**Background**
Mural contractors want to print customers' pictures straight onto finished indoor walls instead of hanging foil or painting by hand. They need a portable wall-printing robot that stands on the floor, prints with UV-cured ink and works its way along the wall by itself. A small builder of special machines will make it to order, about 50 a year. Its mill takes workpieces up to 1 m long, and it cannot pay for moulds or casting patterns.

**Goals**
- Print full colour from 0.4 m or lower to 1.85 m or higher above the floor. The machine should later be able to grow for taller walls.
- At least 300 dpi and 8 m² an hour. Neighbouring strips must meet within 0.05 mm.
- Follow walls that bulge or hollow by up to 50 mm within a metre.
- Carry four colours, 0.7 kg of ink in all.
- Two people set it up in 30 minutes with hand tools.
- Materials and bought parts: at most €15,000 a machine.

**Constraints**
- Total mass 90 kg. It comes apart into loads of at most 25 kg, none longer than 1.3 m, and its base passes an 800 mm door.
- Floors slope toward or away from the wall by up to 25 mm per metre. No fixings in floor or wall.
- It stays standing when someone pushes it with 100 N at 1.5 m height.
- Single-phase 230 V from an ordinary earthed socket, at most 480 W.
- Emergency stop to EN ISO 13850. Nothing may drop when the power goes.
- Indoor use at 10 to 35 °C, with building dust.

**Design reasoning**

Directions: x runs along the wall to the right, y toward the wall, z up. Sizes are in mm unless stated.

**What the wall and the floor ask**

1. **Print in vertical strips.** Print heads of 185 dpi cover 17.4 a pass. If the machine steps half of that, 8.7, the dots interlace to 370 dpi. The four heads lie 54 apart from first to last, so a 1.45 m strip at 500 mm/s takes 3.0 s. With 0.6 s for the step and 0.4 s for turning, that is 0.0126 m² in 4.0 s, or 11.3 m²/h. So the fast axis is vertical, and the trolley only has to step accurately.

2. **Load cases.** I allow 9 kg for the head and about 20 kg for all that rides up and down, so 200 N to lift. The push of 100 N at 1.5 m gives 150 N m of tipping moment.

**A trolley that steps and stands plumb**

3. **Wheels, not a floor rail.** A rail would step accurately, but it must be carried in, levelled and moved along every wall. Four 150 wheels stand on a 510 wheelbase and a 604 track. The track is shifted 45 toward the wall. Its wall-side wheels run at y 347, while the middle of the head lies no further out than y 314.

4. **Measure the step on a wheel that does not drive.** Both rear wheels are keyed to one 20 shaft. A 1.3 N m closed-loop motor drives it through 20:1 and a 20:40 gear pair. Half the motor's torque, after losses, gives about 22 N m at the axle. Even 20 N of drag on each wheel would ask only 6 N m. A code ring on the free wall-side front wheel gives 32,768 counts a turn, so π × 150 / 32,768 = 0.014 a count. Gear play and slip of the driven tyres stay out of the picture.

5. **Level with one axle.** Levelling feet would have to lift for every step. Instead the rear axle's carrier rocks 2 degrees each way, which is 35 mm per metre. A self-locking Tr8 x 1.5 screw works it at a lever of 165. I estimate up to 62 N m from the weight; the drive gives 80. The front beam rocks freely by 2.5 degrees, so all four wheels stay down and the jack alone sets the mast plumb. After levelling, a thumb screw is turned down onto the beam and a quarter turn back, so a push toward the wall lands on both wall-side wheels. That leaves 0.31 at 150 from the pivot, so where the floor's cross slope changes by over 2 mm per metre that way, the screw must be reset by hand. Printing on unattended needs a driven stop.

6. **Steer 5 degrees each way** to stay parallel to the wall. The beam turns under a 35 x 95 crossed roller bearing. Even 20 N of drag on each wheel, at 0.302 m, asks only 12 N m; the second screw motor gives 45.

**A mast that comes apart without showing in the print**

7. **Four segments of 160, 700, 800 and 600.** One length of 2.26 m breaks the 1.3 m limit and does not fit the mill. Each joint has an M8 tie screw, turned through a window, and two dowels of 8 and 10, so a segment goes on one way only. The brass tie bushes stop 1 short of the seam, so the screw clamps the profiles' ends.

8. **Milled seats for rail and rack.** The mast is an 80 x 40 extrusion with a 9 skin toward the wall. Ends, seats and shoulders are milled in one set-up, so the tracks line up from segment to segment but for the dowels' play of about 0.03; how the guide blocks run over the seams has to be tested. The wide side lies along the wall, against the sideways moment of the head. A brace leaning 19 degrees holds the mast at 1.9 m.

9. **Rack, not screw or belt.** A 20 screw with 20 lead must turn at 1,500 rpm, but over 1.9 m it whips at about 700. A belt must be replaced for each mast height. Rack of 5 pitch, in lengths that are multiples of 5, meshes in any order.

10. **Scan drive.** The 60-tooth pinion moves 300 a turn, so 500 mm/s is 1,000 rpm at the motor through 10:1. With 40% of its 3.5 N m and the gearing's losses, it pushes 280 N against the 200 N weight and the 50 N that reaching speed within the 50 run-up takes. Its power-off brake holds 3 × 10 / 0.0477 = 630 N. Two size 20 guide blocks, 92.5 apart, take the head's offset: 9 kg × 9.81 × 0.41 m / 0.0925 m, about 390 N sideways on each, small for this size.

**A head that follows the wall**

11. **Head at the arm's left end.** The picture can start close to a left-hand corner, and the trolley rolls away from fresh print. The price is the right-hand corner: the nozzles stay 780 behind the arm's right end.

12. **Slide and sensors.** The head moves 110 on a miniature rail, with a Tr8 x 4 screw. Friction and lean ask under 30 N; the motor gives 150. At 40 mm/s it follows 80 mm per metre at full scan speed. Two laser sensors look at the wall from 105 behind the head's face and about three passes ahead of it.

13. **Lamps above and below the four print heads** cure in both directions. Each window is 36 wide against the 17.4 swath. The ink rides in the head, so no ink tube has to flex over the mast.

**Power, stop and cables**

14. **Two supplies.** A 48 V supply feeds the scan and feed motors, and a 24 V supply the logic and small drives. The stop button drops the 48 V supply's contactor and the enable rail, so all five motors lose torque and the scan brake closes, whatever the firmware does.

15. **Two cables to the carriage**, power and CAN bus, run up the mast and through a drag chain. A sleeved bundle goes on to four plugs on the head.

**Making 50 a year with little tooling**

- Frame, mast and arm: 6063 extrusion, sawn, drilled and milled. Slot nuts replace welding and many tapped holes. The mast's section needs an extrusion die of its own. A cast base would need a pattern.
- Plates, bearing and pivot blocks: 6061, milled from plate or bar; motor brackets: sawn 6063 angle; shaft, gears and stub axles: turned steel, the gears then hobbed.
- Covers, decks, gussets, cabinet chassis, carriage tray and the head's rear panel: 5052 sheet, laser cut and mostly folded; the ink door: magnetic 430. Under the cabinet's earth tags the anodising is ground off, since it insulates.
- Clips, ink rack, nozzle cap and pinion guard: sintered PA12, which needs no mould.
- Bought: gearmotors, rack, rails, sealed bearings, wheels, chain, supplies, print heads and lamps.

**Assembly and service**

1. Build the rear carrier with its shaft and gears, hang it between two cross rails, then add side rails, steering and wheels.
2. Set the upright frame on two dowels and screw it down. Fit decks and cabinet.
3. Stack the mast, run the carriage on from the top, then fit arm, upper stop, brace, shield and chain.
4. Fit the finished head and plug in.

The ink packs sit behind a side door held by magnets and two M3 screws. Each rack length can be replaced singly; the guide rails are a matched set.

**Check against the brief**

- Height: met. All colours at full speed from about 0.33 to 2.03 m, with 50 run-up at each end. Growth: prepared for by the joints and rack; a taller mast also needs longer cables and chain, untested.
- 300 dpi and 8 m²/h: met by calculation, 370 and 11.3.
- Strips within 0.05: not met yet on ordinary floors. The count is fine enough; wheel roundness and the floor decide. If front and rear wheels change height by 0.014 against each other, the print shifts 0.05 at 1.85 m, so an axis against lean along the wall must be added.
- Wall relief of 50: met in travel; the slide has 104 between its switches. Where the wall slopes by more than 80 mm per metre, the scan must slow down. Ledges beyond about 55 come into the sensors' blind zone.
- Ink: four colours, met. Four packs of 160 ml hold 0.7 kg only from 1.094 g/ml up; the ink's density must be confirmed, or the packs enlarged.
- Set-up in 30 minutes: to be tested. About 25 screws and a set of hex keys are more than I would like, and the separate steering brings the screws to over 30.
- Cost: not costed; all parts and the mast's die must be priced before release. Mostly stock extrusion, bought drives and parts without moulds serve it.
- Total mass 90 kg: missed, about 92.4 kg estimated. Covers and decks of 5052 sheet weigh about 3 kg; in 304 of the same thickness they would weigh 9 and bring the machine to about 98. The last 2.4 kg, and whatever the added axis and the driven stop weigh, must be milled out of the 6061 plates, whose stiffness then has to be checked.
- Loads of 25 kg: missed by the platform, about 31 kg. It rolls, but two people must lift it over stairs. The steering, with its bridge and front wheels, must come off as a load of its own, about 7.5 kg, so the two bridge screws now hidden behind the room-side wheel and the plugs of its three leads must move to where a key and a hand reach them. That leaves 31 - 7.5 = 23.5 kg, at the price of more screws in the set-up.
- Longest piece: met, the brace at 1,180. Mill of 1 m: met, the longest milled piece is 800; the brace's 1,090 profile is only sawn, drilled and tapped. Door: met, 675 over the wheel screws, with mast, carriage and head off.
- Floor slope: met, 35 mm per metre. No axis corrects a slope along the wall, which would skew the picture.
- Push: to be tested. At 92.4 kg the mass centre must lie at least 166 inside the line that the machine would tip over, and at 90 kg 170. Away from the wall this line is nearer, since it runs from the room-side rear wheel to the front beam's pivot. The mass centre has to be worked out over the head's whole travel.
- 480 W: to be measured. The supplies are rated 500 W together at their outputs, with losses on top, so the axes must not all peak at once.
- Stop and drop: the brake holds three times the weight; the circuit still has to be assessed to the standard.
- Dust and temperature: sealed bearings, wiped guides, a heater and a nozzle cap; to be tested. The fans' air inlets still need dust filters.

The model that follows still has the full plates and a platform that travels in one piece. It can't be released until the lighter plates, the separate steering, the axis against lean along the wall, the driven stop and the dust filters are drawn in and both weights are confirmed with them.

design.py (build123d, millimetres) builds the pieces and their assembly, and ends with product, the parts list, where each made piece names the folder of its shop programs. Its other words: bodies: what moves as one, the first standing still; joins: how the copies of a body hold; joints: a tree, each at 0 in the pose drawn; stops: copies that meet at the end of a range; loops: pins that close a linkage; couples: gears, screws, belts and cables; rolls: how it runs on the floor; cables: drawn only; order: each copy with the way it comes from, and how far; show: about six seconds of the product at work; along: threaded on before the wire is fixed; yearly: how many are made in a year; spec: the ratings, loads, sizes and flows of such a product; drives: what moves each axis; tools: tool points with their payload; unit: two parts of one bought reducer or screw. Part 1 of 5:

FILE: design.py
"""Portable UV inkjet wall printer: a steered trolley, a stacked mast, a rack-driven carriage and a head that follows the wall."""

import math
from collections import defaultdict
from contextlib import contextmanager
from functools import cache

from build123d import *


X, Y, Z = Vector(1, 0, 0), Vector(0, 1, 0), Vector(0, 0, 1)  # along the wall, toward the wall, up
BOTH = (-1, 1)

# ---- Screws, by thread
PITCH = {3: 0.5, 4: 0.7, 5: 0.8, 6: 1, 8: 1.25, 10: 1.5, 20: 2.5}
TAP_DRILL = {3: 2.5, 4: 3.3, 5: 4.2, 6: 5, 8: 6.8, 10: 8.5, 20: 17.5}
CLEAR = {3: 3.4, 4: 4.5, 5: 5.5, 6: 6.6, 8: 9, 10: 11}
COUNTERBORE = {3: 6.5, 4: 8, 5: 10, 6: 11, 8: 14}
CAP_HEAD = {3: 5.5, 4: 7, 5: 8.5, 6: 10, 8: 13, 10: 16}
CAP_KEY = {3: 2.5, 4: 3, 5: 4, 6: 5, 8: 6, 10: 8}
BUTTON_HEAD = {3: 5.7, 4: 7.6, 5: 9.5, 6: 10.5, 8: 14}
FLAT_KEY = {3: 2, 4: 2.5, 5: 3, 6: 4, 8: 5}
THUMB_HEAD = {4: (8, 3.5), 8: (15, 6)}  # radius and height, DIN 653
SUNK_HEAD = 2.24  # times the thread, ISO 10642
NUTS = {3: (5.5, 2.4), 4: (7, 3.2), 5: (8, 4.7)}
LEAD_IN = 0.5

# ---- Slotted profile, groove 8 on a 40 grid
GRID = 40
SLOT, LIP, GROOVE, CHAMBER = 8, 4.5, 12.2, 20
CORE, CORE_TAP = 6.8, 27
PROFILE_R = 3
SINK, DEEP_SINK = 14, 16  # a tie screw's head lies under the groove's floor; deeper where it must fill a slot nut
END_CAP = 4
BARB = 0.2  # the ribs of a plastic push fit stand this far into their hole

# ---- Platform
DECK_Z, RAIL_Z = 140, 100
UNDER_Z = RAIL_Z - GRID
GROOVE_Z = (RAIL_Z - GRID / 2, RAIL_Z + GRID / 2)
OUTER_Y, RAIL_Y, INNER_Y = 215, 195, 175
TAIL_X, NOSE_X = -445, 255
SIDE_RAIL = NOSE_X - TAIL_X - 2 * END_CAP
RAIL_X = (TAIL_X + NOSE_X) / 2
END_RAIL_X, MID_RAIL_X, CENTRE_RAIL_X, FRONT_RAIL_X = -425, -125, -20, 60
DUCT_Y, DUCT = 125, 16.5  # lined cable way through the cross rails
ANGLE_LEG, ANGLE_WALL, ANGLE_HIGH, ANGLE_HOLE = 40, 5, 72, 25  # inside corner angles
DECK, DECK_Y, DECK_SCREW_Y = 2, 173, 85
REAR_DECK = (-443, -108)
FRONT_DECK, DECK_NOTCH, SKIRT = (42, NOSE_X), (213, -130), 80
DECK_SOCKET = (104, 150)

# ---- Wheels and axles
WHEEL, TREAD, TYRE = 150, 40, 9
HUB_IN, HUB_OUT = 22, 28
TRACK_Y, HALF_TRACK = 45, 302
AXLE = Vector(-310, TRACK_Y, WHEEL / 2)
KINGPIN = Vector(200, TRACK_Y, WHEEL / 2)
SHAFT, BEARING_OD, BEARING_W = 20, 42, 12  # bearing 6004
BEARING_SEAT, END_THREAD = BEARING_OD - 0.02, 16  # N7; depth of the M8 in the axles' ends
SLEEVE_OD, SLEEVE_WALL = 25, 2
HUB_WASHER = (27, 3)
KEY, KEY_SEAT, WHEEL_KEY, GEAR_KEY = 6, 3.5, 32, 16  # DIN 6885

# ---- Rocking carrier of the driven axle, about AXLE
LEVEL_RANGE = 2
PIVOT_Y = 35  # toward the centre of mass, but short of it: the weight always bears on the same flank of the jack
BAR_X, BAR_Z, BAR_W, BAR_H = (-60, 130), -14.5, 30, 25
BAR_Y = (-165, 110)
BAR_SCREWS = 8
CHEEK = 15
PIVOT_PIN, PIVOT_BUSH, PIVOT_BLOCK, PIVOT_SCREW_Y = 12, 14, (18.95, 70, 88), 24
PIVOT_LOW, PIVOT_SINK, BUSH_FLANGE = -13.5, 10, 1
FEED_MODULE, FEED_TEETH, FEED_FACE, FEED_ANGLE, FEED_RATIO = 1.5, (20, 40), 14, 15, 20
FEED_CENTRES = FEED_MODULE * sum(FEED_TEETH) / 2
FEED_WAY = X.rotate(Axis.Y, -FEED_ANGLE)
GEAR_GAP, GEAR_LONG = 6, 20
BACKLASH = 0.08

# ---- Planetary gearbox, size 60: pilot 40, four M5 on 52, keyed shaft 14
GEARBOX, GEARBOX_PILOT, GEARBOX_PCD = 60, 40, 52
OUT_D, OUT_SHOULDER, OUT_END, OUT_KEY = 14, 5, 35, 5
FEED_STACK = (84, 56, 0, 30)  # gearbox, motor, brake, encoder with controller
SCAN_STACK = (72, 88, 28, 25)

# ---- Screw motors of jack and steering: NEMA 23, holes on 47.14, pilot 38.1, self-locking Tr8 x 1.5
NEMA23, NEMA23_HOLES, NEMA23_PILOT = 56.4, 47.14, 38.1
SCREW_D, SCREW_LEAD, LEAD_NUT = 8, 1.5, 12
JACK_MOTOR, JACK_SCREW, JACK_LEVER = 51, 45, 130
STEER_MOTOR, STEER_SCREW, STEER_LEVER = 41, 70, 120
JACK_ANGLE, STEER_ANGLE = ((65, 50), 110, 38), ((65, 40), 86, 28)  # legs, width, height of the foot's holes
BRACKET_WALL, BRACKET_AXIS, BRACKET_HOLES = 6, 35, 36
BARREL, BARREL_LONG = 18, 42
LEVEL_SWITCH = 46  # from the jack's screw toward the pivot; it sees the jack bar at the top of its stroke
TILT_Y, TILT_EAR = -95, 9  # inclinometer, on the front cross rail

# ---- Steering, about KINGPIN
STEER_RANGE, ROCK_RANGE = 5, 2.5  # the beam rocks, so that all four wheels stay down and the jack alone sets the mast plumb
ROCK_STOP_X, ROCK_STOP_GAP, ROCK_STOP_LONG = 202, 7, 60  # backed off for levelling, then turned down onto the beam: toward the wall the trolley then stands on both wall-side wheels
ROCK_STOP_DOWN, ROCK_STOP_OUT = -360 * ROCK_STOP_GAP / PITCH[8], 32 * 360  # degrees
ROCK_STOP_SET = ROCK_STOP_DOWN + 90  # a quarter turn back, so that the beam still steers
BEAM_W, BEAM_H, BEAM_HALF = 40, 30, 273
NOTCH_R, NOTCH_RELIEF = 8, (7.5, 2.5)  # the reliefs' centres, in and down from the corners of the beam's notches
STUB_SHANK = 40
YOKE, YOKE_Z, YOKE_TAIL, YOKE_LAND = (62, 60), (-14, 17, 22), (70, 15), 58
ROCK_PLAY = 0.3  # of the beam with its bushes between the yoke's cheeks; in printing the rolling drag keeps it on one cheek
YOKE_GAP, ROCK_PIN, SLEW_Z = BEAM_W + 2 * BUSH_FLANGE + ROCK_PLAY, 60, 23
SLEW_BORE, SLEW_OD, SLEW_W, SLEW_PCD = 35, 95, 15, (45, 83)  # crossed roller bearing 35 x 95 x 15
BRIDGE_X, BRIDGE_Z, BRIDGE_RECESS = (-78, 53), (35, 55), 3
BRIDGE_TIE_X = (-15, 35)
SKIRT_SCREW_Y = (-85, 130)
STEER_BRACKET_X = -40
CENTRE_SWITCH, SWITCH_GAP = (YOKE[0] / 2, 62), 1.5
CODE_RING, READER_GAP, READER_EAR = (43, 52, 3), 0.5, 6  # the wall-side front wheel, which neither drives nor slips, measures the feed
READER_SCREWS = [(258, s * 7) for s in BOTH]

# ---- Upright frame
POST_TOP, POST_CAP, POST_CAP_LONG = 794, 6, 90
POST_Y = 135  # rear face of the front post
POST_PLAY, POST_SLOT = 0.2, 12  # the front post's dowel stands in a hole, the rear one's in a slot across its rail, since sawn lengths set their distance
BAY = POST_Y + INNER_Y
BAY_Y = (POST_Y - INNER_Y) / 2
LOW_BAR_Z, TOP_BAR_Z = DECK_Z + GRID, POST_TOP - GRID / 2
LOW_BAR_SCREW_Y = (25, 95)  # where a driver has room under the diagonal
CAP_SCREW_Y = -150
DIAGONAL_Z, DIAGONAL_ANGLE, DIAGONAL_SCREW, DIAGONAL_SEAT = 390, 42, 9, 14
GUSSET, GUSSET_SHEET, GUSSET_HOLES = 160, 3, (45, 130)

# ---- Mast
MAST_X = -80
SEAMS = (DECK_Z, 300, 1000, 1800, 2400)
MAST_BORE, MAST_SKIN = 17.5, 9
WINDOW, WINDOW_Z = (17, 72), 140  # on site a ball-end key reaches the captive tie screw through it, leaning 24 degrees at the first turn and 20 at the last
SIGHT_HOLE, SIGHT_HOLE_Z = 12, 107
GROOVE_HOLE_Z = 1885  # opens the left groove of the top segment
TIE_SEAT, TIE_SCREW, BUSH_THREAD = 106, 120, 30
BUSH_HEAD, BUSH_SINK, BUSH_RECESS = 22, 26, 1  # both bushes stop under the seam, so that the tie clamps the profiles' ends
BUSH_RELIEF, BUSH_NECK, BUSH_SLOT = (3, 7), 16.5, (3, 2.5)
DOWELS, DOWEL_LONG = {-GRID / 2: 8, GRID / 2: 10}, 30  # of two sizes, so that a segment goes on one way only
KEY_DOWEL = DOWELS[GRID / 2]
MAST_TIE_Z = (520, 740)
GUIDE_W, GUIDE_H, GUIDE_PITCH = 20, 17.5, 60  # profile rail, size 20
GUIDE_BLOCK, GUIDE_HOLES, GUIDE_TOP = (44, 77.5), (32, 36), 30
RACK_PITCH, RACK_W, RACK_T, RACK_X = 5, 20, 15, -30
RIB_X, RIB_H, SEAT_STOCK = (RACK_X + RACK_W - RACK_PITCH / math.pi, (GRID - GUIDE_W) / 2), 3, 0.5  # rack and rail lie on milled seats against this rib
SEAM_GAP, RACK_PIN_Z = 0.1, 25  # rack and rail end short of each seam; a pin keeps the rack's teeth in step
LOCATING_PIN, LOCATING_LONG = 5, 20
STOP_BLOCK, BUFFER_AT, HOME_Y = (60, 52, 30), (6, 40), 16  # the buffers meet the carriage plate, clear of rail and guide blocks
HOME_HOLDER, HOME_AT, HOME_SCREWS = (18, 24, 44), Vector(-GRID / 2, OUTER_Y, 345), 13  # it slides in the front post's groove
BUFFER, STOP_SEAT, STOP_STEP = (20, 15), 20, -10
TOP_TRACK, TOP_RACK = SEAMS[4] - SEAMS[3] - STOP_BLOCK[2] - 5, 515
CLIP_Z = (948, 1312)

# ---- Brace and shield
BRACE_X, BRACE_ANGLE, BRACE_SPAN = -20, 19, 1145
FORK_BASE, FORK_PIVOT, FORK_CHEEK, KNUCKLE_R = 10, 28, 8, 15
EYE_PIVOT, TAB_PIVOT, TAB = 25, 30, 10
BRACE_FOOT = Vector(BRACE_X, -RAIL_Y, POST_TOP + POST_CAP + FORK_PIVOT)
BRACE_WAY = Z.rotate(Axis.X, -BRACE_ANGLE)
BRACE_TOP = BRACE_FOOT + BRACE_WAY * BRACE_SPAN
BRACE_LONG = BRACE_SPAN - EYE_PIVOT - TAB_PIVOT
LUG_SCREW_Z = (1896, 1918)
SHIELD, SHIELD_FRONT, SHIELD_Z, SHIELD_R = 3, 140, (815, 1650), 35
SHIELD_SCREWS = [66 + 159 * i for i in range(5)]

# ---- Cabinet, about the middle of its right wall's outer face
CABINET = Vector(102, BAY_Y, 675)
CABINET_DEEP, CABINET_HIGH, CABINET_SHEET = 142, 158, 1.5
CABINET_TIES = [(-122, s * 65) for s in BOTH]  # at the open side, where the key has room
WALL_PLUG = Vector(-630, -330, 18)
STOP_BUTTON, INLET, MAINS_SWITCH = (-34, 53), (-32, -23), (-30, -55)
RESET_BUTTON, RESET_DEEP = (-135, 22), 20  # in the right wall, round the corner from the stop button
CABINET_FAN, PLATFORM_GLAND = (-33, 5), (-34, -52)
TOP_GLANDS = ((-33, 45), (-33, 80))
SUPPLY_48, SUPPLY_48_Y, SUPPLY_48_HOLES = (215, 115, 30), 8, (150, 50)
SUPPLY_24, SUPPLY_24_AT, SUPPLY_24_HOLES = (129, 97, 41), (54, -12), (78, 33)
CHASSIS, CHASSIS_Y, CHASSIS_HIGH, CHASSIS_POST = 2, (-105, 120), 146, 45
CHASSIS_SCREWS = [(y, s * 67) for y in (-90, 110) for s in BOTH]
DIN_X, DIN_LONG, DIN_STUDS = -100, 70, 20  # top-hat rail 35 x 7.5, EN 60715
DIN_MODULES = {"Mains filter": (20.5, 22.5), "Contactor": (0, 17.5), "Safety relay": (-20.5, 22.5)}  # place and width
COVER_SCREWS = [(-12, y) for y in (-110, 110)]
EARTH_STUD, BOND_STUD, COVER_STUD, CHASSIS_STUD = (-125, 0), (-70, -62), (-122, 90), (-45, -64)
CHOPPER, CHOPPER_X, CHOPPER_STUDS = (64, 100, 22), -104, 44  # on the wall that the front post cools

# ---- Boards: outline and hole grid
BOARD = 1.6
MAIN_BOARD, MAIN_HOLES, MAIN_Y = (90, 110), (80, 100), -58
PLATFORM_BOARD, PLATFORM_HOLES, PLATFORM_BOARD_Y = (120, 60), (108, GRID), 30
HEAD_BOARD, HEAD_HOLES, HEAD_BOARD_Y = (160, 100), (150, 90), 125
STANDOFF = 8
MAIN_PLUGS = {"logic in": (-26, -40), "drive in": (8, -40), "platform": (-22, -24), "power": (-22, 40), "bus": (-30, 26), "relay": (12, 42), "fan": (-36, 12), "chopper": (8, -28)}
PLATFORM_PLUGS = {"in": (32, -21), "feed": (36, 21), "home": (51, 6), "centre": (14, 23), "jack": (-8, -24), "steer": (-36, -24),
                  "level": (-18, 23), "tilt": (-36, 23), "wheel": (51, -7)}
HEAD_PLUGS = {"power": (52, -38), "bus": (22, -40), "usb": (50, 34), "net": (58, -10), "gap": (24, 40), "near limit": (6, 42), "far limit": (-8, 42),
              "lamp 1": (-38, -42), "lamp 2": (-38, 42), "fan 1": (-24, 42), "fan 2": (-24, -42), "laser 1": (-56, -42), "laser 2": (-56, 42),
              "pump": (68, -27), "heater": (66, 28), **{f"head {i + 1}": (-68, 18 * (i - 1.5)) for i in range(4)}}

# ---- Carriage, about the middle of the mast's wall face at the arm's height
CARRIAGE = Vector(MAST_X, OUTER_Y, 1702)
SCAN_RANGE = (-1300, 570)
BLOCK_Z = (-48.25, 44.25)
CARRIAGE_PLATE = 15
PLATE_Z = [z + s * GUIDE_BLOCK[1] / 2 for s, z in zip(BOTH, BLOCK_Z)]
TOP_SWITCH, TOP_LEAD = (-19, 56), (-207, 12)  # it runs off the top rack's end 13 before the buffer
TOP_GAP = 0.7  # over the rack, so that it also sees the rack's sunk screws
ARM_FACE = GUIDE_TOP + CARRIAGE_PLATE
ARM_SCREWS = [(x, s * GRID / 2) for x in (-170, -30) for s in BOTH]  # the arm has one sideways setting
SCAN_TEETH, SCAN_RATIO, SCAN_FACE = 60, 10, 14
SCAN_MODULE = RACK_PITCH / math.pi
PINION = (RACK_X - SCAN_TEETH * SCAN_MODULE / 2, 8)
MOTOR_PLATE_X, MOTOR_PLATE_Y = (-216, -46), (-19, -9)
SPACERS = [(x, z) for x in (-190, -150) for z in (-28, 32)]  # the play of their screws sets the pinion's mesh
SHROUD, SHROUD_WALL, SHROUD_FRONT, SHROUD_EAR = 51, 3, 26, 8
SHROUD_LAND = 2  # the wall ends blunt where mast and rack cut it
SHROUD_SCREWS = [(-139, z) for z in (-6, 10)]
BOX_X, BOX_REAR, BOX_Z = (-220, 32), -275, (-44, 48)
BOX_WALL_X, BOX_WING_Y = -43, -215
TRAY, BOX_COVER, TRAY_LIP = 2, 1.5, 20
HUMP = ((-121, 48), (-100, 59), (-66, 59), (-48, 48))
BOX_SIDE_SCREWS = [(y, -32) for y in (-250, -160, -70)]
BOX_EDGE_SCREWS = (-200, -115)
START_BUTTON, ANTENNA, READY_LAMP = (-173, -12), (-176, 23), (-133, 22)
BUS_SOCKET, POWER_SOCKET = (-46, 28), (-44, -18)
COMPUTER, COMPUTER_HOLES = (-170, -170), (49, 58)
TERMINALS, TERMINAL_POLES, TERMINAL_HOLES = (-190, -74), 10, 68
BUNDLE_HOLE, BUNDLE = (-125, -158), 16

# ---- Drag chain
CHAIN_TOP = Vector(-77, 156.5, 1782)  # tip of the fixed end
CHAIN_W, CHAIN_H, CHAIN_PITCH, CHAIN_BEND = 37, 22, 20, 30
CHAIN_LINKS = (39, 25, 34)  # fixed run, loop, moving run
CHAIN_END, CHAIN_BACK, CHAIN_POCKET, CHAIN_HOLES, CHAIN_HOLE_DOWN = 40, 12.5, 7, 14.5, 11
CHAIN_SPAN = CHAIN_PITCH / math.sin(math.pi / 2 / CHAIN_LINKS[1])
CHAIN_TIP = CHAIN_TOP - Vector(0, CHAIN_SPAN, (CHAIN_LINKS[0] - CHAIN_LINKS[2]) * CHAIN_PITCH)
ANCHOR, ANCHOR_SCREWS = 6, (-14, 14)
HANGER, HANGER_W, HANGER_Z = 3, 42, (-50, 43)
BOOM, BOOM_W, BOOM_H, BOOM_SCREWS = (17, -1), 15, 25, 6.5
BOOM_POST, BOOM_POST_SCREWS = 30, (10, 23)
BAND, BAND_AT, BAND_WAY = (17, 19, 12), Vector(-91, -356, 1805), Vector(-4, -2, -9)  # round both cables, at the top of their arch

# ---- Cross arm and the head's slide, about the middle of the arm's left end
ARM_END = Vector(-482, OUTER_Y + ARM_FACE + GRID / 2, CARRIAGE.Z)
ARM_LONG = 778
END_PLATE, END_FOOT, END_FOOT_Z = 16, 55, (-60, -22)
SADDLE, SADDLE_X, SADDLE_SCREWS = 6, (4, 52), (14, 42)
TONGUES, TONGUE_H, SADDLE_TAIL, SADDLE_PIN = ((21, 35), (62, 76)), 2, 24, 56  # two tongues in the arm's groove and a pin in its floor locate the head
GAP_RANGE = (-102, 8)
SLIDE_W, SLIDE_H, SLIDE_LONG, SLIDE_PITCH = 15, 10, 260, 40  # miniature profile rail, size 15
SLIDE_BLOCK, SLIDE_HOLES, SLIDE_TOP, SLIDE_BLOCKS = (32, 42), (25, 20), 16, 35
GAP_D, GAP_LEAD, GAP_LONG = 8, 4, 341
GAP_BEARING, GAP_JOURNAL = 15.99, (5, 5)  # seat of bearing 625; its journal is under the thread's root, so that the nut passes
NEMA17, NEMA17_HOLES, NEMA17_PILOT = 42.3, 31, 22
NUT_PCD = 16
ARM_CLIP_X = -310

# ---- Head, about the middle of its rear face
HEAD = Vector(-471, 20, 1550)
HEAD_W, HEAD_LONG, HEAD_H = 84, 572, 180
HEAD_SHEET, HEAD_PLATE, HEAD_BACK = 1.5, 8, 3
HEAD_IN, HEAD_TOP = HEAD_W / 2 - HEAD_SHEET, HEAD_H / 2
HEAD_FRONT = HEAD_LONG - HEAD_PLATE
EDGE_Z = HEAD_TOP - HEAD_PLATE / 2
END_SCREWS = [(s * 28, t * EDGE_Z) for s in BOTH for t in BOTH]
SIDE_SCREWS = [(25, EDGE_Z), (330, EDGE_Z), (500, EDGE_Z), (25, -EDGE_Z), (190, -EDGE_Z), (540, -EDGE_Z)]
DOOR, DOOR_Y, DOOR_TOP, DOOR_R = 1, (212, 525), 48, 25
DOOR_SCREWS = [(225, -EDGE_Z), (512, -EDGE_Z)]
DOOR_LIP, DOOR_PIN, DOOR_PIN_Z = (40, 5), 4, -40  # it hangs on two pins of the ink rack, and a finger lifts it off by the lip
GUARD_Y, GUARD_TOP = (145, 450), 118
SLIDE_X, SLIDE_Y = 16, 315
GAP_AXIS, GAP_MOTOR_Y, GAP_BEARING_Y = (-19, 105), 120, 450
SLIDE_FOOT, MOTOR_BLOCK_SCREWS, BEARING_BLOCK_SCREWS = 14, (14, 30), (4, 30)
STOP_PIN_X, STOP_PIN = 4, 5
LIMIT_LEAD = 3  # the limit switches see the arm's end plate this far before the stop pins touch
LIMIT_Y = [ARM_END.Y - HEAD.Y + s * (END_FOOT - LIMIT_LEAD) - end for s, end in zip(BOTH, GAP_RANGE[::-1])]
DATA_SOCKETS, HEAD_BUS, HEAD_POWER = ((-12, 57), (-12, -10)), (-22, -52), (13, -52)
VENTS, VENT_PITCH, VENT = (26.5, 23.5), 7.5, 4
TAB_X, TAB_TOP, TAB_LONG = (-33, 6), 122, 38
TAB_SCREW = (-3, 24)
NOZZLE_X, NOZZLE_Z, NOZZLE_EARS = -9, [18 * (i - 1.5) for i in range(4)], 22
NOZZLE_SLOT, SWATH, NOZZLE_RECESS = (28, 8.4), 17.4, 1
GASKET, GASKET_SEAT, GASKET_SIZE = 1, 0.7, (36, 14)  # squeezed 30% when the print head's ears meet the plate
LAMP_Z, FAN_Y = 61, 540
LAMP_WINDOW, LAMP_SCREWS = (36, 12), [(s * 14, -s * 14) for s in BOTH]  # the light reaches more than a feed step beyond the swath on each side
LASER, LASER_Z, LASER_BEAM = (36, 44, 20), 80, 28  # on the leading side: they map the wall three passes before the head's face gets there
LASER_Y, LASER_SCREWS, LASER_FOOT = HEAD_LONG - 105, (-10, -34), 4
HEATER, HEATER_X, HEATER_SCREWS = (16, 10, 60), 29, 20
CAP, CAP_SEAL, CAP_SCREWS, CAP_PARK_Y = (46, 6, 100), (40, 3, 76), 44, 230  # the nozzle cap is parked on the head's side while it prints
CAP_POCKET, CAP_OPENING = 2, (31, 66)
INK_PACK, INK_PITCH, INK_Y, INK_PORT = (74, 28, 88), 44, 338, -26  # 16 between the packs for a finger; the couplings lie toward the door
RACK_SCREWS, MAGNETS = 92, (103, 28)
PUMP, PUMP_AT, PUMP_EAR = (32, 28, 32), (-22, 470), 3
PUMP_PORTS, PUMP_ROWS, PUMP_SCREWS = [8 * (i - 1.5) for i in range(4)], 7, [(22, s * 7) for s in BOTH]

# ---- Panel sockets: flange width and height, barrel, mouth, offset of the two screws
SOCKETS = {"data": (36, 42, 23.6, 16, (11, 14)), "bus": (26, 26, 16, 12, (9.5, 9.5)), "power": (30, 32, 19.6, 14, (11, 12)), "mains": (26, 31, 23.6, 18, (9.5, 12))}
INLET_PLATE = 4
PLUGS = {"data": 34, "bus": 46, "power": 50, "mains": 66}

# ---- Screw patterns that several pieces share
FAR_TIES = [Vector(x, OUTER_Y, z) for x in (END_RAIL_X, MID_RAIL_X, CENTRE_RAIL_X, FRONT_RAIL_X) for z in GROOVE_Z]
BRIDGE_TIES = {s: [Vector(KINGPIN.X + x, s * OUTER_Y, GROOVE_Z[1]) for x in BRIDGE_TIE_X] for s in BOTH}
POST_DOWELS = {s: Vector(GRID / 2, s * RAIL_Y, DECK_Z) for s in BOTH}
FOOT_TIES = [Vector(MAST_X + s * GRID / 2, RAIL_Y, UNDER_Z) for s in BOTH]
LOW_BAR_TIES = [Vector(CENTRE_RAIL_X, y, LOW_BAR_Z + GRID) for y in LOW_BAR_SCREW_Y]
BAR_TIES = [Vector(s * GRID / 2, OUTER_Y, z) for z in (LOW_BAR_Z + GRID / 2, TOP_BAR_Z) for s in BOTH]
DIAGONAL_RISE = BAY / 2 * math.tan(math.radians(DIAGONAL_ANGLE))
DIAGONAL_TIES = {s: [Vector(t * GRID / 2, s * (BAY / 2 - DIAGONAL_SEAT), s * (DIAGONAL_RISE - DIAGONAL_SCREW)) for t in BOTH] for s in BOTH}
CHEEK_SCREWS = [(x + s * BAR_SCREWS, BAR_Z) for x in BAR_X for s in BOTH]
PIVOT_SCREWS = [(s * PIVOT_SCREW_Y, z - AXLE.Z - BAR_Z) for s in BOTH for z in GROOVE_Z]
STOP_PIN_Y = [ARM_END.Y - HEAD.Y + s * (SLIDE_BLOCKS + SLIDE_BLOCK[1] / 2 + STOP_PIN / 2) - end for s, end in zip(BOTH, GAP_RANGE[::-1])]
SLIDE_SCREWS = [(SLIDE_X, SLIDE_Y + i * SLIDE_PITCH) for i in range(-3, 4)]
SADDLE_MID = HEAD.X + SLIDE_X - ARM_END.X
GAP_NUT_Z = HEAD.Z + GAP_AXIS[1] - ARM_END.Z


# ======================================================================== features

def on_x(x, spots):
    return [Vector(x, y, z) for y, z in spots]


def on_y(y, spots):
    return [Vector(x, y, z) for x, z in spots]


def on_z(z, spots):
    return [Vector(x, y, z) for x, y in spots]


def corners(across, up, centre=(0, 0)):
    return [(centre[0] + s * across / 2, centre[1] + t * up / 2) for s in BOTH for t in BOTH]


def ring(pcd, count, start, centre=(0, 0)):
    turns = [math.radians(start + 360 * i / count) for i in range(count)]
    return [(centre[0] + pcd / 2 * math.cos(a), centre[1] + pcd / 2 * math.sin(a)) for a in turns]


def facing(origin, way, across=None):
    """A place at origin whose z points along way."""
    return Plane(origin=Vector(origin), x_dir=across, z_dir=way).location


def block(xs, ys, zs, mode=Mode.ADD):
    with Locations((min(xs), min(ys), min(zs))):
        Box(max(xs) - min(xs), max(ys) - min(ys), max(zs) - min(zs), align=Align.MIN, mode=mode)


def span(size, middle=0):
    return middle - size / 2, middle + size / 2


def pegs(spots, way, d, length, mode=Mode.ADD):
    with Locations(*[facing(spot, way) for spot in spots]):
        Cylinder(d / 2, length, align=(Align.CENTER, Align.CENTER, Align.MIN), mode=mode)


def holes(spots, way, d, depth):
    pegs(spots, way, d, depth, Mode.SUBTRACT)


def funnels(spots, way, mouth, d):
    with Locations(*[facing(spot, way) for spot in spots]):
        Cone(mouth / 2, d / 2, (mouth - d) / 2, align=(Align.CENTER, Align.CENTER, Align.MIN), mode=Mode.SUBTRACT)


def seats(spots, way, d, depth):
    """Reamed or bored holes with their lead-in."""
    holes(spots, way, d, depth)
    funnels(spots, way, d + 2 * LEAD_IN, d)


def core_seats(spots, way, d, depth):
    """Seats in a profile's core; they end in the drill's cone."""
    seats(spots, way, d, depth)
    with Locations(*[facing(Vector(spot) + way * depth, way) for spot in spots]):
        Cone(d / 2, CORE / 2, (d - CORE) / 2 / math.tan(math.radians(59)), align=(Align.CENTER, Align.CENTER, Align.MIN), mode=Mode.SUBTRACT)


def tapped(spots, way, thread, depth):
    """Blind threads, drilled three pitches deeper."""
    holes(spots, way, TAP_DRILL[thread], depth + 3 * PITCH[thread])
    holes(spots, way, thread, depth)


def counterbored(spots, way, thread, sink, depth):
    holes(spots, way, CLEAR[thread], depth)
    holes(spots, way, COUNTERBORE[thread], sink)


def countersunk(spots, way, thread, depth):
    holes(spots, way, CLEAR[thread], depth)
    funnels(spots, way, round(SUNK_HEAD * thread, 1) + 0.1, CLEAR[thread])


def turned(*points):
    """A body of revolution about z from (radius, z) points."""
    with BuildSketch(Plane.XZ) as half:
        Polygon(*points, align=None)
    revolve(half.sketch, Axis.Z)


def barbed(d, start, length, count):
    """Outline of a plastic peg for a hole of d, from its root to its tip along -z."""
    step = length / (count + 1)
    ribs = [point for k in range(count) for z in [start - (k + 1) * step] for point in ((d / 2 - 0.1, z), (d / 2 + BARB, z), (d / 2 - 0.1, z - 1.2))]
    return [(d / 2 - 0.1, start), *ribs, (d / 2 - 0.1, start - length)]


def flange(start, end, out, up, height, sheet, ears=(0, 0)):
    """A square bend of inside radius one sheet, and its wall. Start and end lie on the outer corner; the base stops two sheets short of it."""
    start, end = Vector(start), Vector(end)
    along = (end - start).normalized()
    across = Plane(origin=start, x_dir=out, z_dir=out.cross(up))
    with BuildSketch(across) as bend:
        with Locations((-2 * sheet, 2 * sheet)):
            Circle(2 * sheet)
            Circle(sheet, mode=Mode.SUBTRACT)
            Rectangle(2 * sheet, 2 * sheet, align=(Align.MIN, Align.MAX), mode=Mode.INTERSECT)
    extrude(bend.sketch, (end - start).length, dir=along)
    a, b = start - along * ears[0] + up * 2 * sheet, end + along * ears[1] + up * height - out * sheet
    block((a.X, b.X), (a.Y, b.Y), (a.Z, b.Z))


SIDES = {"N": 0, "W": 90, "S": 180, "E": 270}


def mirrored(half):
    return [*half, *[(-x, y) for x, y in reversed(half)]]


def groove(face, opening=True):
    """A groove in the face at y = face, or its chamber under a smooth skin."""
    mouth = [(SLOT / 2, face + 1), (SLOT / 2, face - LIP)] if opening else []
    return mirrored([*mouth, (CHAMBER / 2, face - LIP), (CHAMBER / 2, face - 6.6), (4.6, face - GROOVE)])


@cache
def profile(wide, high, smooth=""):
    """Section of a slotted profile; smooth names its closed sides, N being +y."""
    with BuildSketch() as section:
        RectangleRounded(wide, high, PROFILE_R)
        for side, turn in SIDES.items():
            along, face = (wide, high / 2) if side in "NS" else (high, wide / 2)
            with Locations(Rot(0, 0, turn)):
                with GridLocations(GRID, 1, along // GRID, 1):
                    Polygon(*groove(face, side not in smooth)[::-1], align=None, mode=Mode.SUBTRACT)
                if along > GRID:
                    Polygon(*mirrored([(11, -1), (11, face - 12.4), (7, face - 8), (7, face - 3)]), align=None, mode=Mode.SUBTRACT)
        with GridLocations(GRID, GRID, wide // GRID, high // GRID):
            Circle(CORE / 2, mode=Mode.SUBTRACT)
        with GridLocations(wide - 10, high - 10, 2, 2):
            RectangleRounded(5, 5, 1, mode=Mode.SUBTRACT)
    return section.sketch


@cache
def mast_profile(stock=0):
    """Three slotted sides, a bore for the tie screws, and a thick skin toward the wall that takes rack and rail. stock: what is milled off their seats."""
    with BuildSketch() as section:
        RectangleRounded(2 * GRID, GRID, PROFILE_R)
        with Locations((sum(RIB_X) / 2, GRID / 2)):
            Rectangle(RIB_X[1] - RIB_X[0] + 2 * stock, 2 * RIB_H)
            if stock:
                Rectangle(RIB_X[1] - RIB_X[0] + GUIDE_W + RACK_W + 2, 2 * stock)
        for side, count, face in (("S", 2, GRID / 2), ("W", 1, GRID), ("E", 1, GRID)):
            with Locations(Rot(0, 0, SIDES[side])), GridLocations(GRID, 1, count, 1):
                Polygon(*groove(face)[::-1], align=None, mode=Mode.SUBTRACT)
        Circle(MAST_BORE / 2, mode=Mode.SUBTRACT)
        with GridLocations(GRID, 1, 2, 1):
            Circle(CORE / 2, mode=Mode.SUBTRACT)
            with Locations((0, GRID / 2 - MAST_SKIN - 2.25)):
                RectangleRounded(6, 4.5, 0.5, mode=Mode.SUBTRACT)  # the taps of rack and rail run out here
        with Locations((0, 17.5)):
            RectangleRounded(14, 5, 1, mode=Mode.SUBTRACT)
        with GridLocations(2 * GRID - 10, GRID - 10, 2, 2):
            RectangleRounded(5, 5, 1, mode=Mode.SUBTRACT)
    return section.sketch


def bar(section, plane, length):
    """A length of profile, centred on the plane."""
    extrude(plane.offset(-length / 2) * section, length, dir=plane.z_dir)


def gear_outline(module, teeth):
    """Involute teeth of 20 degrees, one of them on +x."""
    pitch, base = module * teeth / 2, module * teeth / 2 * math.cos(math.radians(20))
    root, tip = pitch - 1.25 * module, pitch + module

    def involute(r):
        a = math.acos(min(base / r, 1))
        return math.tan(a) - a

    def point(r, tooth, side):
        a = 2 * math.pi * tooth / teeth + side * ((math.pi * module / 2 - BACKLASH) / (2 * pitch) + involute(pitch) - involute(r))
        return r * math.cos(a), r * math.sin(a)

    start = max(root, base)
    with BuildSketch() as outline:
        with BuildLine():
            for k in range(teeth):
                for side in BOTH:
                    ThreePointArc(*[point(r, k, side) for r in (start, (start + tip) / 2, tip)])
                    if root < base:
                        Line(point(root, k, side), point(base, k, side))
                Line(point(tip, k, -1), point(tip, k, 1))
                Line(point(root, k, 1), point(root, k + 1, -1))
        make_face()
    return outline.sketch


def keyed_bore(d, key, rise, zs):
    seats([(0, 0, zs[0])], Z, d, zs[1] - zs[0])
    block((0, d / 2 + rise), span(key), zs, Mode.SUBTRACT)


def socket_screws(kind, centre):
    across, up = SOCKETS[kind][4]
    return [(centre[0] - s * across, centre[1] + s * up) for s in BOTH]


def socket_cutout(kind, centre, y, sheet):
    holes(on_y(y, [centre]), Y, SOCKETS[kind][2] + 0.4, sheet)
    holes(on_y(y, socket_screws(kind, centre)), Y, CLEAR[3], sheet)


def fan_grille(plane, centre, radii, sheet):
    """Ring slots between four spokes."""
    with BuildSketch(plane) as slots, Locations(centre):
        for inner, outer in reversed(radii):
            Circle(outer)
            Circle(inner, mode=Mode.SUBTRACT)
        for turn in (45, -45):
            Rectangle(3 * radii[-1][1], 2.5, rotation=turn, mode=Mode.SUBTRACT)
    extrude(slots.sketch, sheet, both=True, mode=Mode.SUBTRACT)


# ======================================================================== platform

def side_rail(side, steer_notch):
    origin = Vector(RAIL_X, side * RAIL_Y, RAIL_Z)
    rocked = round((OUTER_Y - side * TRACK_Y) * math.tan(math.radians(ROCK_RANGE)) + 0.07, 1)
    roof = KINGPIN.Z + BEAM_H / 2 + rocked - UNDER_Z
    with BuildPart() as rail:
        bar(profile(GRID, 2 * GRID, "E" if side > 0 else "W"), Plane.YZ, SIDE_RAIL)
        with BuildSketch(Plane.XZ):
            with Locations((AXLE.X - RAIL_X, -GRID)):
                RectangleRounded(34, 84, NOTCH_R)  # the driven axle rocks in this notch
            with Locations((KINGPIN.X - RAIL_X, -GRID)):
                Rectangle(steer_notch, 2 * roof)  # the beam's stops: its ends for steering, its roof for rocking
                with Locations(*[(s * (steer_notch / 2 - NOTCH_RELIEF[0]), roof - NOTCH_RELIEF[1]) for s in BOTH]):
                    Circle(NOTCH_R)  # room for the beam's edges when it is steered and rocked at once
        extrude(amount=GRID, both=True, mode=Mode.SUBTRACT)
        with Locations(-origin):
            counterbored(BRIDGE_TIES[side] + (FAR_TIES if side > 0 else []), Y * -side, 8, SINK, GRID)
            if side > 0:
                holes([POST_DOWELS[side]], -Z, KEY_DOWEL + POST_PLAY, GRID / 2)
                counterbored(FOOT_TIES, Z, 8, SINK, 2 * GRID)
                holes([(ROCK_STOP_X, RAIL_Y, DECK_Z)], -Z, CLEAR[8], 2 * GRID)
        if side < 0:
            with BuildSketch(Plane(POST_DOWELS[side] - origin)):
                SlotOverall(POST_SLOT, KEY_DOWEL + POST_PLAY, rotation=90)
            extrude(amount=-GRID / 2, mode=Mode.SUBTRACT)
    return rail.part


def make_near_rail():
    return side_rail(-1, 87)


def make_far_rail():
    return side_rail(1, 72)


def make_end_rail():
    with BuildPart() as rail:
        bar(profile(GRID, 2 * GRID, "W"), Plane.XZ, 2 * INNER_Y)
        holes(on_y(INNER_Y, [(0, s * GRID / 2) for s in BOTH]), -Y, 8, CORE_TAP)
    return rail.part


def make_cross_rail():
    with BuildPart() as rail:
        bar(profile(GRID, 2 * GRID), Plane.XZ, 2 * INNER_Y)
        holes(on_y(INNER_Y, [(0, s * GRID / 2) for s in BOTH]), -Y, 8, CORE_TAP)
        holes([(-GRID / 2, DUCT_Y, 0)], X, DUCT, GRID)
    return rail.part


def make_corner_angle():
    with BuildPart() as angle:
        block((0, ANGLE_LEG), (0, ANGLE_WALL), span(ANGLE_HIGH))
        block((0, ANGLE_WALL), (0, ANGLE_LEG), span(ANGLE_HIGH))
        spots = [(ANGLE_HOLE, s * GRID / 2) for s in BOTH]
        holes(on_x(0, spots), X, CLEAR[8], ANGLE_WALL)
        holes(on_y(0, spots), Y, CLEAR[8], ANGLE_WALL)
    return angle.part


def deck_screws(*rails):
    return [(x, s * DECK_SCREW_Y) for x in rails for s in BOTH]


def make_rear_deck():
    with BuildPart() as deck:
        with BuildSketch():
            RectangleRounded(REAR_DECK[1] - REAR_DECK[0], 2 * DECK_Y, 2)
        extrude(amount=DECK)
        with Locations((-sum(REAR_DECK) / 2, 0, 0)):
            holes(on_z(0, deck_screws(END_RAIL_X, MID_RAIL_X)), Z, CLEAR[5], DECK)
    return deck.part


def make_front_deck():
    with BuildPart() as deck, Locations((-FRONT_DECK[0], 0, 0)):
        block((FRONT_DECK[0], NOSE_X - 2 * DECK), span(2 * DECK_Y), (0, DECK))
        block((DECK_NOTCH[0], NOSE_X), (-DECK_Y, DECK_NOTCH[1]), (0, DECK), Mode.SUBTRACT)
        holes(on_z(0, deck_screws(FRONT_RAIL_X)), Z, CLEAR[5], DECK)
        holes(on_z(0, [DECK_SOCKET]), Z, SOCKETS["power"][2] + 0.4, DECK)
        holes(on_z(0, socket_screws("power", DECK_SOCKET)), Z, CLEAR[3], DECK)
    with BuildPart() as folded:
        add(deck.part)
        edge = NOSE_X - FRONT_DECK[0]
        flange((edge, DECK_NOTCH[1], DECK), (edge, DECK_Y, DECK), X, -Z, SKIRT, DECK)
        holes(on_x(edge, [(y, GROOVE_Z[1] - DECK_Z) for y in SKIRT_SCREW_Y]), -X, CLEAR[5], DECK)
    return folded.part


# ---- driven axle

def cheek(outline, outward, gearbox):
    """The bearing goes in from outside and stops on a shoulder."""
    with BuildPart() as plate:
        with BuildSketch(Plane.XZ) as shape:
            low, high = BAR_Z - BAR_H / 2, BAR_Z + BAR_H / 2
            left, right = BAR_X[0] - BAR_W / 2, BAR_X[1] + BAR_W / 2
            Polygon((left, high), (left, low), (right, low), (right, high), *outline, align=None)
            fillet(shape.vertices(), 5)
        extrude(amount=CHEEK, dir=Y * outward)
        face, inward = outward * CHEEK, Y * -outward
        seats([(0, face, 0)], inward, BEARING_SEAT, BEARING_W)
        holes([(0, face, 0)], inward, BEARING_OD - 6, CHEEK)
        counterbored(on_y(face, CHEEK_SCREWS), inward, 6, 7, CHEEK)
        if gearbox:
            centre = FEED_WAY * FEED_CENTRES
            seats([centre], -inward, GEARBOX_PILOT + 0.03, CHEEK)
            holes(on_y(face, ring(GEARBOX_PCD, 4, 45 + FEED_ANGLE, (centre.X, centre.Z))), inward, CLEAR[5], CHEEK)
    return plate.part


def make_drive_cheek():
    return cheek([(90, BAR_Z + BAR_H / 2), (75, 45), (10, 45)], -1, True)  # low under the jack's bracket


def make_axle_cheek():
    return cheek([(25, 27), (-25, 27)], 1, False)


def carrier_bar(jack):
    with BuildPart() as rod:
        block(span(BAR_W), BAR_Y, span(BAR_H))
        seats([(BAR_W / 2 * (1 if jack else -1), PIVOT_Y, 0)], X * (-1 if jack else 1), PIVOT_PIN - 0.03, BAR_W)
        for y, way in zip(BAR_Y, (Y, -Y)):
            tapped(on_y(y, [(s * BAR_SCREWS, 0) for s in BOTH]), way, 6, 19)
        if jack:
            with BuildSketch(Plane.YZ), Locations((-JACK_LEVER, 0)):
                SlotOverall(BARREL + 2, BARREL + 0.06)
            extrude(amount=BAR_W, both=True, mode=Mode.SUBTRACT)
            holes([(0, -JACK_LEVER, BAR_H / 2)], -Z, SCREW_D + 2.5, BAR_H)
    return rod.part


def make_carrier_bar():
    return carrier_bar(False)


def make_jack_bar():
    return carrier_bar(True)


def make_pivot_block():
    thick, wide, high = PIVOT_BLOCK
    with BuildPart() as support:
        with BuildSketch(Plane.YZ), Locations((0, PIVOT_LOW + high / 2)):
            RectangleRounded(wide, high, 4)
        extrude(amount=thick)
        seats([(thick, 0, 0)], -X, PIVOT_BUSH - 0.03, thick)
        counterbored(on_x(thick, PIVOT_SCREWS), -X, 8, PIVOT_SINK, thick)
    return support.part


DRIVE_SHAFT = 2 * (HALF_TRACK + HUB_OUT - 1)
GEAR_Z = -BAR_Y[0] + CHEEK + GEAR_GAP
KEYWAYS = [(s * (HALF_TRACK + (HUB_OUT - HUB_IN) / 2), WHEEL_KEY) for s in BOTH] + [(GEAR_Z + GEAR_LONG / 2, GEAR_KEY)]
BEARINGS_Z = (-BAR_Y[1] - CHEEK, -BAR_Y[0] + CHEEK - BEARING_W)
SLEEVES = {  # start and end along the shaft
    "Far sleeve": (HUB_IN - HALF_TRACK, BEARINGS_Z[0]),
    "Centre sleeve": (BEARINGS_Z[0] + BEARING_W, BEARINGS_Z[1]),
    "Gear sleeve": (GEAR_Z - GEAR_GAP, GEAR_Z),
    "Near sleeve": (GEAR_Z + GEAR_LONG, HALF_TRACK - HUB_IN),
    "Wheel sleeve": (BEARING_W - HUB_IN, HUB_OUT - BEARING_W),
}


def make_drive_shaft():
    with BuildPart() as shaft:
        Cylinder(SHAFT / 2, DRIVE_SHAFT)
        chamfer(shaft.edges().filter_by(GeomType.CIRCLE), LEAD_IN)
        for s in BOTH:
            tapped([(0, 0, s * DRIVE_SHAFT / 2)], Z * -s, 8, END_THREAD)
        with BuildSketch(Plane.YZ.offset(SHAFT / 2 - KEY_SEAT)):
            for z, length in KEYWAYS:
                with Locations((0, z)):
                    SlotOverall(length, KEY, rotation=90)
        extrude(amount=KEY, mode=Mode.SUBTRACT)
    return shaft.part


def sleeve(name):
    start, end = SLEEVES[name]
    with BuildPart() as tube:
        with BuildSketch():
            Circle(SLEEVE_OD / 2)
            Circle(SLEEVE_OD / 2 - SLEEVE_WALL, mode=Mode.SUBTRACT)
        extrude(amount=end - start)
    return tube.part


def make_far_sleeve():
    return sleeve("Far sleeve")


def make_centre_sleeve():
    return sleeve("Centre sleeve")


def make_gear_sleeve():
    return sleeve("Gear sleeve")


def make_near_sleeve():
    return sleeve("Near sleeve")


def make_wheel_sleeve():
    return sleeve("Wheel sleeve")


def make_hub_washer():
    d, thick = HUB_WASHER
    with BuildPart() as washer:
        turned((4.25, 0), (d / 2, 0), (d / 2, thick - 1), (d / 2 - 1, thick), (4.25, thick))
    return washer.part


PINION_LONG = OUT_END - OUT_SHOULDER + 0.5
GEARS = {  # module, teeth, teeth from and to, hub, whole length, bore, key, keyway's rise
    "Feed pinion": (FEED_MODULE, FEED_TEETH[0], (PINION_LONG - FEED_FACE - 1, PINION_LONG), 24, PINION_LONG, OUT_D + 0.02, OUT_KEY, 2.3),
    "Feed gear": (FEED_MODULE, FEED_TEETH[1], (0, FEED_FACE), 36, GEAR_LONG, SHAFT + 0.02, KEY, 2.8),
    "Scan pinion": (SCAN_MODULE, SCAN_TEETH, (PINION_LONG - SCAN_FACE - 1, PINION_LONG), 30, PINION_LONG, OUT_D + 0.02, OUT_KEY, 2.3),
}


def gear(name):
    module, teeth, face, hub, long, bore, key, rise = GEARS[name]
    with BuildPart() as wheel:
        extrude(Plane.XY.offset(face[0]) * gear_outline(module, teeth), face[1] - face[0], dir=Z)
        pegs([(0, 0, 0)], Z, hub, long)
        keyed_bore(bore, key, rise, (0, long))
    return wheel.part


def make_feed_pinion():
    return gear("Feed pinion")


def make_feed_gear():
    return gear("Feed gear")


def make_scan_pinion():
    return gear("Scan pinion")

# ---- jack and steering

def motor_bracket(legs, wide, foot, switches=()):
    """The motor's leg lies on z = 0 and the foot on x = 0."""
    with BuildPart() as bracket:
        block((0, legs[0]), span(wide), (0, BRACKET_WALL))
        block((0, BRACKET_WALL), span(wide), (0, legs[1]))
        seats([(BRACKET_AXIS, 0, BRACKET_WALL)], -Z, NEMA23_PILOT + 0.1, BRACKET_WALL)
        holes(on_z(0, corners(NEMA23_HOLES, NEMA23_HOLES, (BRACKET_AXIS, 0))), Z, 5, BRACKET_WALL)
        holes(on_x(0, [(s * BRACKET_HOLES, foot) for s in BOTH]), X, CLEAR[6], BRACKET_WALL)
        if switches:
            holes(on_z(0, switches), Z, 8, BRACKET_WALL)
    return bracket.part


def make_motor_bracket():
    return motor_bracket(*STEER_ANGLE)


def make_jack_bracket():
    return motor_bracket(*JACK_ANGLE, [(BRACKET_AXIS, -LEVEL_SWITCH)])


def make_barrel_nut():
    """Trunnion of a bought trapezoidal nut, which is pressed against the shoulder that takes the jack's load."""
    with BuildPart() as nut:
        Cylinder(BARREL / 2, BARREL_LONG)
        chamfer(nut.edges().filter_by(GeomType.CIRCLE), LEAD_IN)
        holes([(-BARREL / 2, 0, 0)], X, LEAD_NUT - 0.03, (BARREL + LEAD_NUT) / 2)
        holes([(-BARREL / 2, 0, 0)], X, CLEAR[SCREW_D], BARREL)
    return nut.part


SLEW_INNER_SCREWS = [spot for spot in ring(SLEW_PCD[0], 8, 22.5) if abs(spot[0]) < BEAM_W / 4]
SLEW_OUTER_SCREWS = ring(SLEW_PCD[1], 8, 22.5)
STUB_SCREW_Y = BEAM_HALF - STUB_SHANK / 2


def make_steering_bridge():
    low, high = BRIDGE_Z
    with BuildPart() as bridge:
        block(BRIDGE_X, span(2 * INNER_Y, -TRACK_Y), BRIDGE_Z)
        seats([(0, 0, low)], Z, SLEW_OD + 0.03, BRIDGE_RECESS)
        holes([(0, 0, low)], Z, 70, high - low)
        holes(on_z(low, SLEW_OUTER_SCREWS), Z, 4, high - low)
        holes(on_z(low, [CENTRE_SWITCH]), Z, 8, high - low)
        holes(on_z(low, [(STEER_BRACKET_X - STEER_ANGLE[2], -STEER_LEVER + s * BRACKET_HOLES) for s in BOTH]), Z, 6, high - low)
        for s in BOTH:
            tapped(on_y(s * INNER_Y - TRACK_Y, [(x, (low + high) / 2) for x in BRIDGE_TIE_X]), Y * -s, 8, 22)
        tapped(on_x(BRIDGE_X[1], [(y - TRACK_Y, (low + high) / 2) for y in SKIRT_SCREW_Y]), -X, 5, 12)
    return bridge.part


def make_steering_beam():
    with BuildPart() as beam:
        Box(BEAM_W, 2 * BEAM_HALF, BEAM_H)
        for s in BOTH:
            seats([(s * BEAM_W / 2, 0, 0)], X * -s, PIVOT_BUSH - 0.03, BEAM_W)
            seats([(0, s * BEAM_HALF, 0)], Y * -s, SHAFT, STUB_SHANK + 2)
            holes([(0, s * STUB_SCREW_Y, -BEAM_H / 2)], Z, CLEAR[6], BEAM_H / 2)  # from below, since the top meets the rails
        with BuildSketch(), Locations((0, -STEER_LEVER)):
            SlotOverall(BARREL + 2, BARREL + 0.06, rotation=90)
        extrude(amount=BEAM_H, both=True, mode=Mode.SUBTRACT)
        with BuildSketch(Plane.YZ), Locations((-STEER_LEVER, 0)):
            SlotOverall(22, 14, rotation=90)  # the beam rocks past the steering screw
        extrude(amount=BEAM_W, both=True, mode=Mode.SUBTRACT)
        tapped(on_x(-BEAM_W / 2, READER_SCREWS), X, 3, 8)
    return beam.part


def make_kingpin_yoke():
    """Turns with the slewing ring; the beam rocks on a pin between its cheeks, and the centre switch sees the edge of a tail."""
    (wide, long), (low, roof, top) = YOKE, YOKE_Z
    with BuildPart() as yoke:
        block(span(wide), span(long), (low, top))
        block(span(wide), (0, YOKE_TAIL[0]), (low, YOKE_TAIL[1]))
        block(span(YOKE_GAP), span(4 * long), (low, roof), Mode.SUBTRACT)
        pegs([(0, 0, top)], Z, YOKE_LAND, SLEW_Z - top)
        pegs([(0, 0, SLEW_Z)], Z, SLEW_BORE - 0.03, 4)
        chamfer(yoke.edges().group_by(Axis.Z)[-1], 0.3)
        countersunk(on_z(roof, SLEW_INNER_SCREWS), Z, 4, SLEW_Z - roof)
        seats([(wide / 2, 0, 0)], -X, PIVOT_PIN - 0.03, wide)
    return yoke.part


def make_stub_axle():
    r, collar = SHAFT / 2 - 0.01, HALF_TRACK - HUB_IN - BEAM_HALF
    end = collar + HUB_IN + HUB_OUT - 0.5
    with BuildPart() as stub:
        turned((0, -STUB_SHANK), (r - LEAD_IN, -STUB_SHANK), (r, LEAD_IN - STUB_SHANK), (r, 0), (13.5, 0), (13.5, collar),
               (SHAFT / 2, collar), (SHAFT / 2, end - LEAD_IN), (SHAFT / 2 - LEAD_IN, end), (0, end))
        tapped([(0, 0, end)], -Z, 8, END_THREAD)
        holes([(SHAFT / 2, 0, -STUB_SHANK / 2)], -X, 6, SHAFT)
    return stub.part


# ======================================================================== upright frame

POST_LONG = POST_TOP - DECK_Z
POST_MID = (POST_TOP + DECK_Z) / 2
PAIR = [(s * GRID / 2, 0) for s in BOTH]


def make_rear_post():
    with BuildPart() as post:
        bar(profile(2 * GRID, GRID, "S"), Plane.XY, POST_LONG)
        holes(on_z(POST_LONG / 2, PAIR), -Z, 8, CORE_TAP)
        core_seats([POST_DOWELS[-1] - (0, -RAIL_Y, POST_MID)], Z, KEY_DOWEL - 0.03, DOWEL_LONG / 2)
    return post.part


def make_front_post():
    with BuildPart() as post:
        bar(profile(2 * GRID, 2 * GRID), Plane.XY, POST_LONG)
        with Locations((0, -INNER_Y, -POST_MID)):
            core_seats([POST_DOWELS[1]], Z, KEY_DOWEL - 0.03, DOWEL_LONG / 2)
            counterbored(BAR_TIES, -Y, 8, SINK, 2 * GRID)
    return post.part


def make_low_bar():
    with BuildPart() as rod:
        bar(profile(2 * GRID, 2 * GRID), Plane.XZ, BAY)
        holes(on_y(BAY / 2, [(x, GRID / 2) for x, _ in PAIR]), -Y, 8, CORE_TAP)
        counterbored([spot - (0, BAY_Y, LOW_BAR_Z) for spot in LOW_BAR_TIES], -Z, 8, DEEP_SINK, 2 * GRID)
    return rod.part


def make_top_bar():
    with BuildPart() as rod:
        bar(profile(2 * GRID, GRID, "N"), Plane.XZ, BAY)
        holes(on_y(BAY / 2, PAIR), -Y, 8, CORE_TAP)
        holes(on_z(GRID / 2, [(x, CAP_SCREW_Y - BAY_Y) for x, _ in PAIR]), -Z, CLEAR[6], LIP)
    return rod.part


DIAGONAL_PLACE = Pos(0, BAY_Y, DIAGONAL_Z) * Rot(DIAGONAL_ANGLE, 0, 0)


def make_diagonal():
    """Lies along y; both mitres stand upright in the frame."""
    with BuildPart() as rod:
        bar(profile(2 * GRID, GRID, "NSEW"), Plane.XZ, 2 * BAY)
        with Locations(Rot(-DIAGONAL_ANGLE, 0, 0)):
            Box(4 * GRID, BAY, 3 * BAY, mode=Mode.INTERSECT)
            for s in BOTH:
                holes(DIAGONAL_TIES[s], Y * -s, COUNTERBORE[8] + 0.5, GRID)
                holes(DIAGONAL_TIES[s], Y * s, CLEAR[8], DIAGONAL_SEAT)
    return rod.part


def make_post_cap():
    with BuildPart() as cap:
        with BuildSketch(), Locations((0, (POST_CAP_LONG - GRID) / 2)):
            RectangleRounded(2 * GRID, POST_CAP_LONG, PROFILE_R)
        extrude(amount=POST_CAP)
        holes([(BRACE_X, 0, 0)], Z, CLEAR[8], POST_CAP)
        countersunk([(-BRACE_X, 0, POST_CAP)], -Z, 8, POST_CAP)
        countersunk(on_z(POST_CAP, [(x, CAP_SCREW_Y + RAIL_Y) for x, _ in PAIR]), -Z, 6, POST_CAP)
    return cap.part


def make_gusset():
    t, bend = GUSSET_SHEET, 2 * GUSSET_SHEET
    with BuildPart() as gusset:
        with BuildSketch(Plane.XZ.offset(GRID / 2)):
            Polygon((bend, bend), (GUSSET - bend, bend), (bend, GUSSET - bend), align=None)
        extrude(amount=t, dir=Y)
        flange((bend + t, -GRID / 2, 0), (GUSSET - bend - t, -GRID / 2, 0), -Z, Y, GRID, t)
        flange((0, -GRID / 2, bend + t), (0, -GRID / 2, GUSSET - bend - t), -X, Y, GRID, t)
        holes([(x, 0, 0) for x in GUSSET_HOLES], Z, CLEAR[8], t)
        holes([(0, 0, z) for z in GUSSET_HOLES], X, CLEAR[8], t)
    return gusset.part


# ======================================================================== mast and brace

def guide_holes(length):
    count = int(length - GRID) // GUIDE_PITCH + 1
    return [length / 2 + GUIDE_PITCH * (i - (count - 1) / 2) for i in range(count)]


def rack_holes(length):
    return [50 + round((length - 100) * i / 3) for i in range(4)]


TRACKS = {1: SEAMS[2] - SEAMS[1], 2: SEAMS[3] - SEAMS[2], 3: TOP_TRACK}
RACKS = {**TRACKS, 3: TOP_RACK}


def seam_face(z, way, fit, depth):
    """The dowels' seats, and the thread and countersink of a bush."""
    for x, d in DOWELS.items():
        core_seats([(x, 0, z)], way, d + fit, depth)
    holes([(0, 0, z)], way, 20, BUSH_THREAD + 5)
    funnels([(0, 0, z)], way, BUSH_SINK, 20)


def mast_segment(n):
    length = SEAMS[n + 1] - SEAMS[n]
    with BuildPart() as segment:
        extrude(mast_profile(), length)
        threads = [(x, length - STOP_BLOCK[2] / 2) for x, _ in PAIR] if n in (0, 3) else []
        if n == 0:
            holes(on_z(0, PAIR), Z, 8, CORE_TAP)
            holes([(0, -GRID / 2, SIGHT_HOLE_Z)], Y, SIGHT_HOLE + 0.5, GRID / 2)
        else:
            seam_face(0, Z, 0.03, DOWEL_LONG / 2 + 2)
            with BuildSketch(Plane.XZ), Locations((0, WINDOW_Z)):
                SlotOverall(WINDOW[1], WINDOW[0], rotation=90)
            extrude(amount=GRID, mode=Mode.SUBTRACT)
            threads += [(GRID / 2, z) for z in guide_holes(TRACKS[n])] + [(-GRID / 2, z) for z in rack_holes(RACKS[n])]
            seats([(-GRID / 2, GRID / 2, RACK_PIN_Z)], -Y, LOCATING_PIN - 0.03, MAST_SKIN)
        if n < 3:
            seam_face(length, -Z, -0.03, DOWEL_LONG / 2)
        if n == 1:
            counterbored([(-GRID, 0, z - SEAMS[n]) for z in MAST_TIE_Z], X, 8, DEEP_SINK, 2 * GRID)
        if n == 3:
            holes([(-GRID, 0, GROOVE_HOLE_Z - SEAMS[n])], X, COUNTERBORE[8], LIP + 1)
        holes(on_y(GRID / 2, threads), -Y, 5, MAST_SKIN)
    return segment.part


def make_mast_foot():
    return mast_segment(0)


def make_lower_mast():
    return mast_segment(1)


def make_middle_mast():
    return mast_segment(2)


def make_top_mast():
    return mast_segment(3)


def tie_bush(*rest):
    """From the seam on z = 0 into its segment: a slotted head that stops in the countersink, a relief, the M20 thread, and the rest of the outline."""
    head, neck, (under, start) = BUSH_HEAD / 2, BUSH_NECK / 2, BUSH_RELIEF
    with BuildPart() as bush:
        turned((head, BUSH_RECESS), (head, BUSH_SINK / 2 - head), (10, under), (neck, under), (neck, start), (10, start), (10, BUSH_THREAD - 10 + neck), (neck, BUSH_THREAD), *rest)
        block(span(BUSH_SINK), span(BUSH_SLOT[0]), (0, BUSH_RECESS + BUSH_SLOT[1]), Mode.SUBTRACT)
    return bush.part


def make_tie_seat():
    """In the foot of a segment; the tie screw's head bears on it, in the window."""
    neck, bore = BUSH_NECK / 2, CLEAR[8] / 2
    return tie_bush((neck, TIE_SEAT - LEAD_IN), (neck - LEAD_IN, TIE_SEAT), (bore, TIE_SEAT), (bore, BUSH_RECESS))


def make_tie_nut():
    return tie_bush((4, BUSH_THREAD), (4, BUSH_RECESS + 1), (5, BUSH_RECESS))


def make_stop_block():
    wide, deep, high = STOP_BLOCK
    with BuildPart() as stop:
        block(span(wide), (0, deep), span(high))
        block(span(26), (0, RIB_H + 1), span(high), Mode.SUBTRACT)  # over the mast's rib
        block((-wide / 2, STOP_STEP), (STOP_SEAT, deep), span(high), Mode.SUBTRACT)
        counterbored(on_y(deep, PAIR), -Y, 5, deep - STOP_SEAT, deep)
        holes([(*BUFFER_AT, -high / 2)], Z, 6, high)
    return stop.part
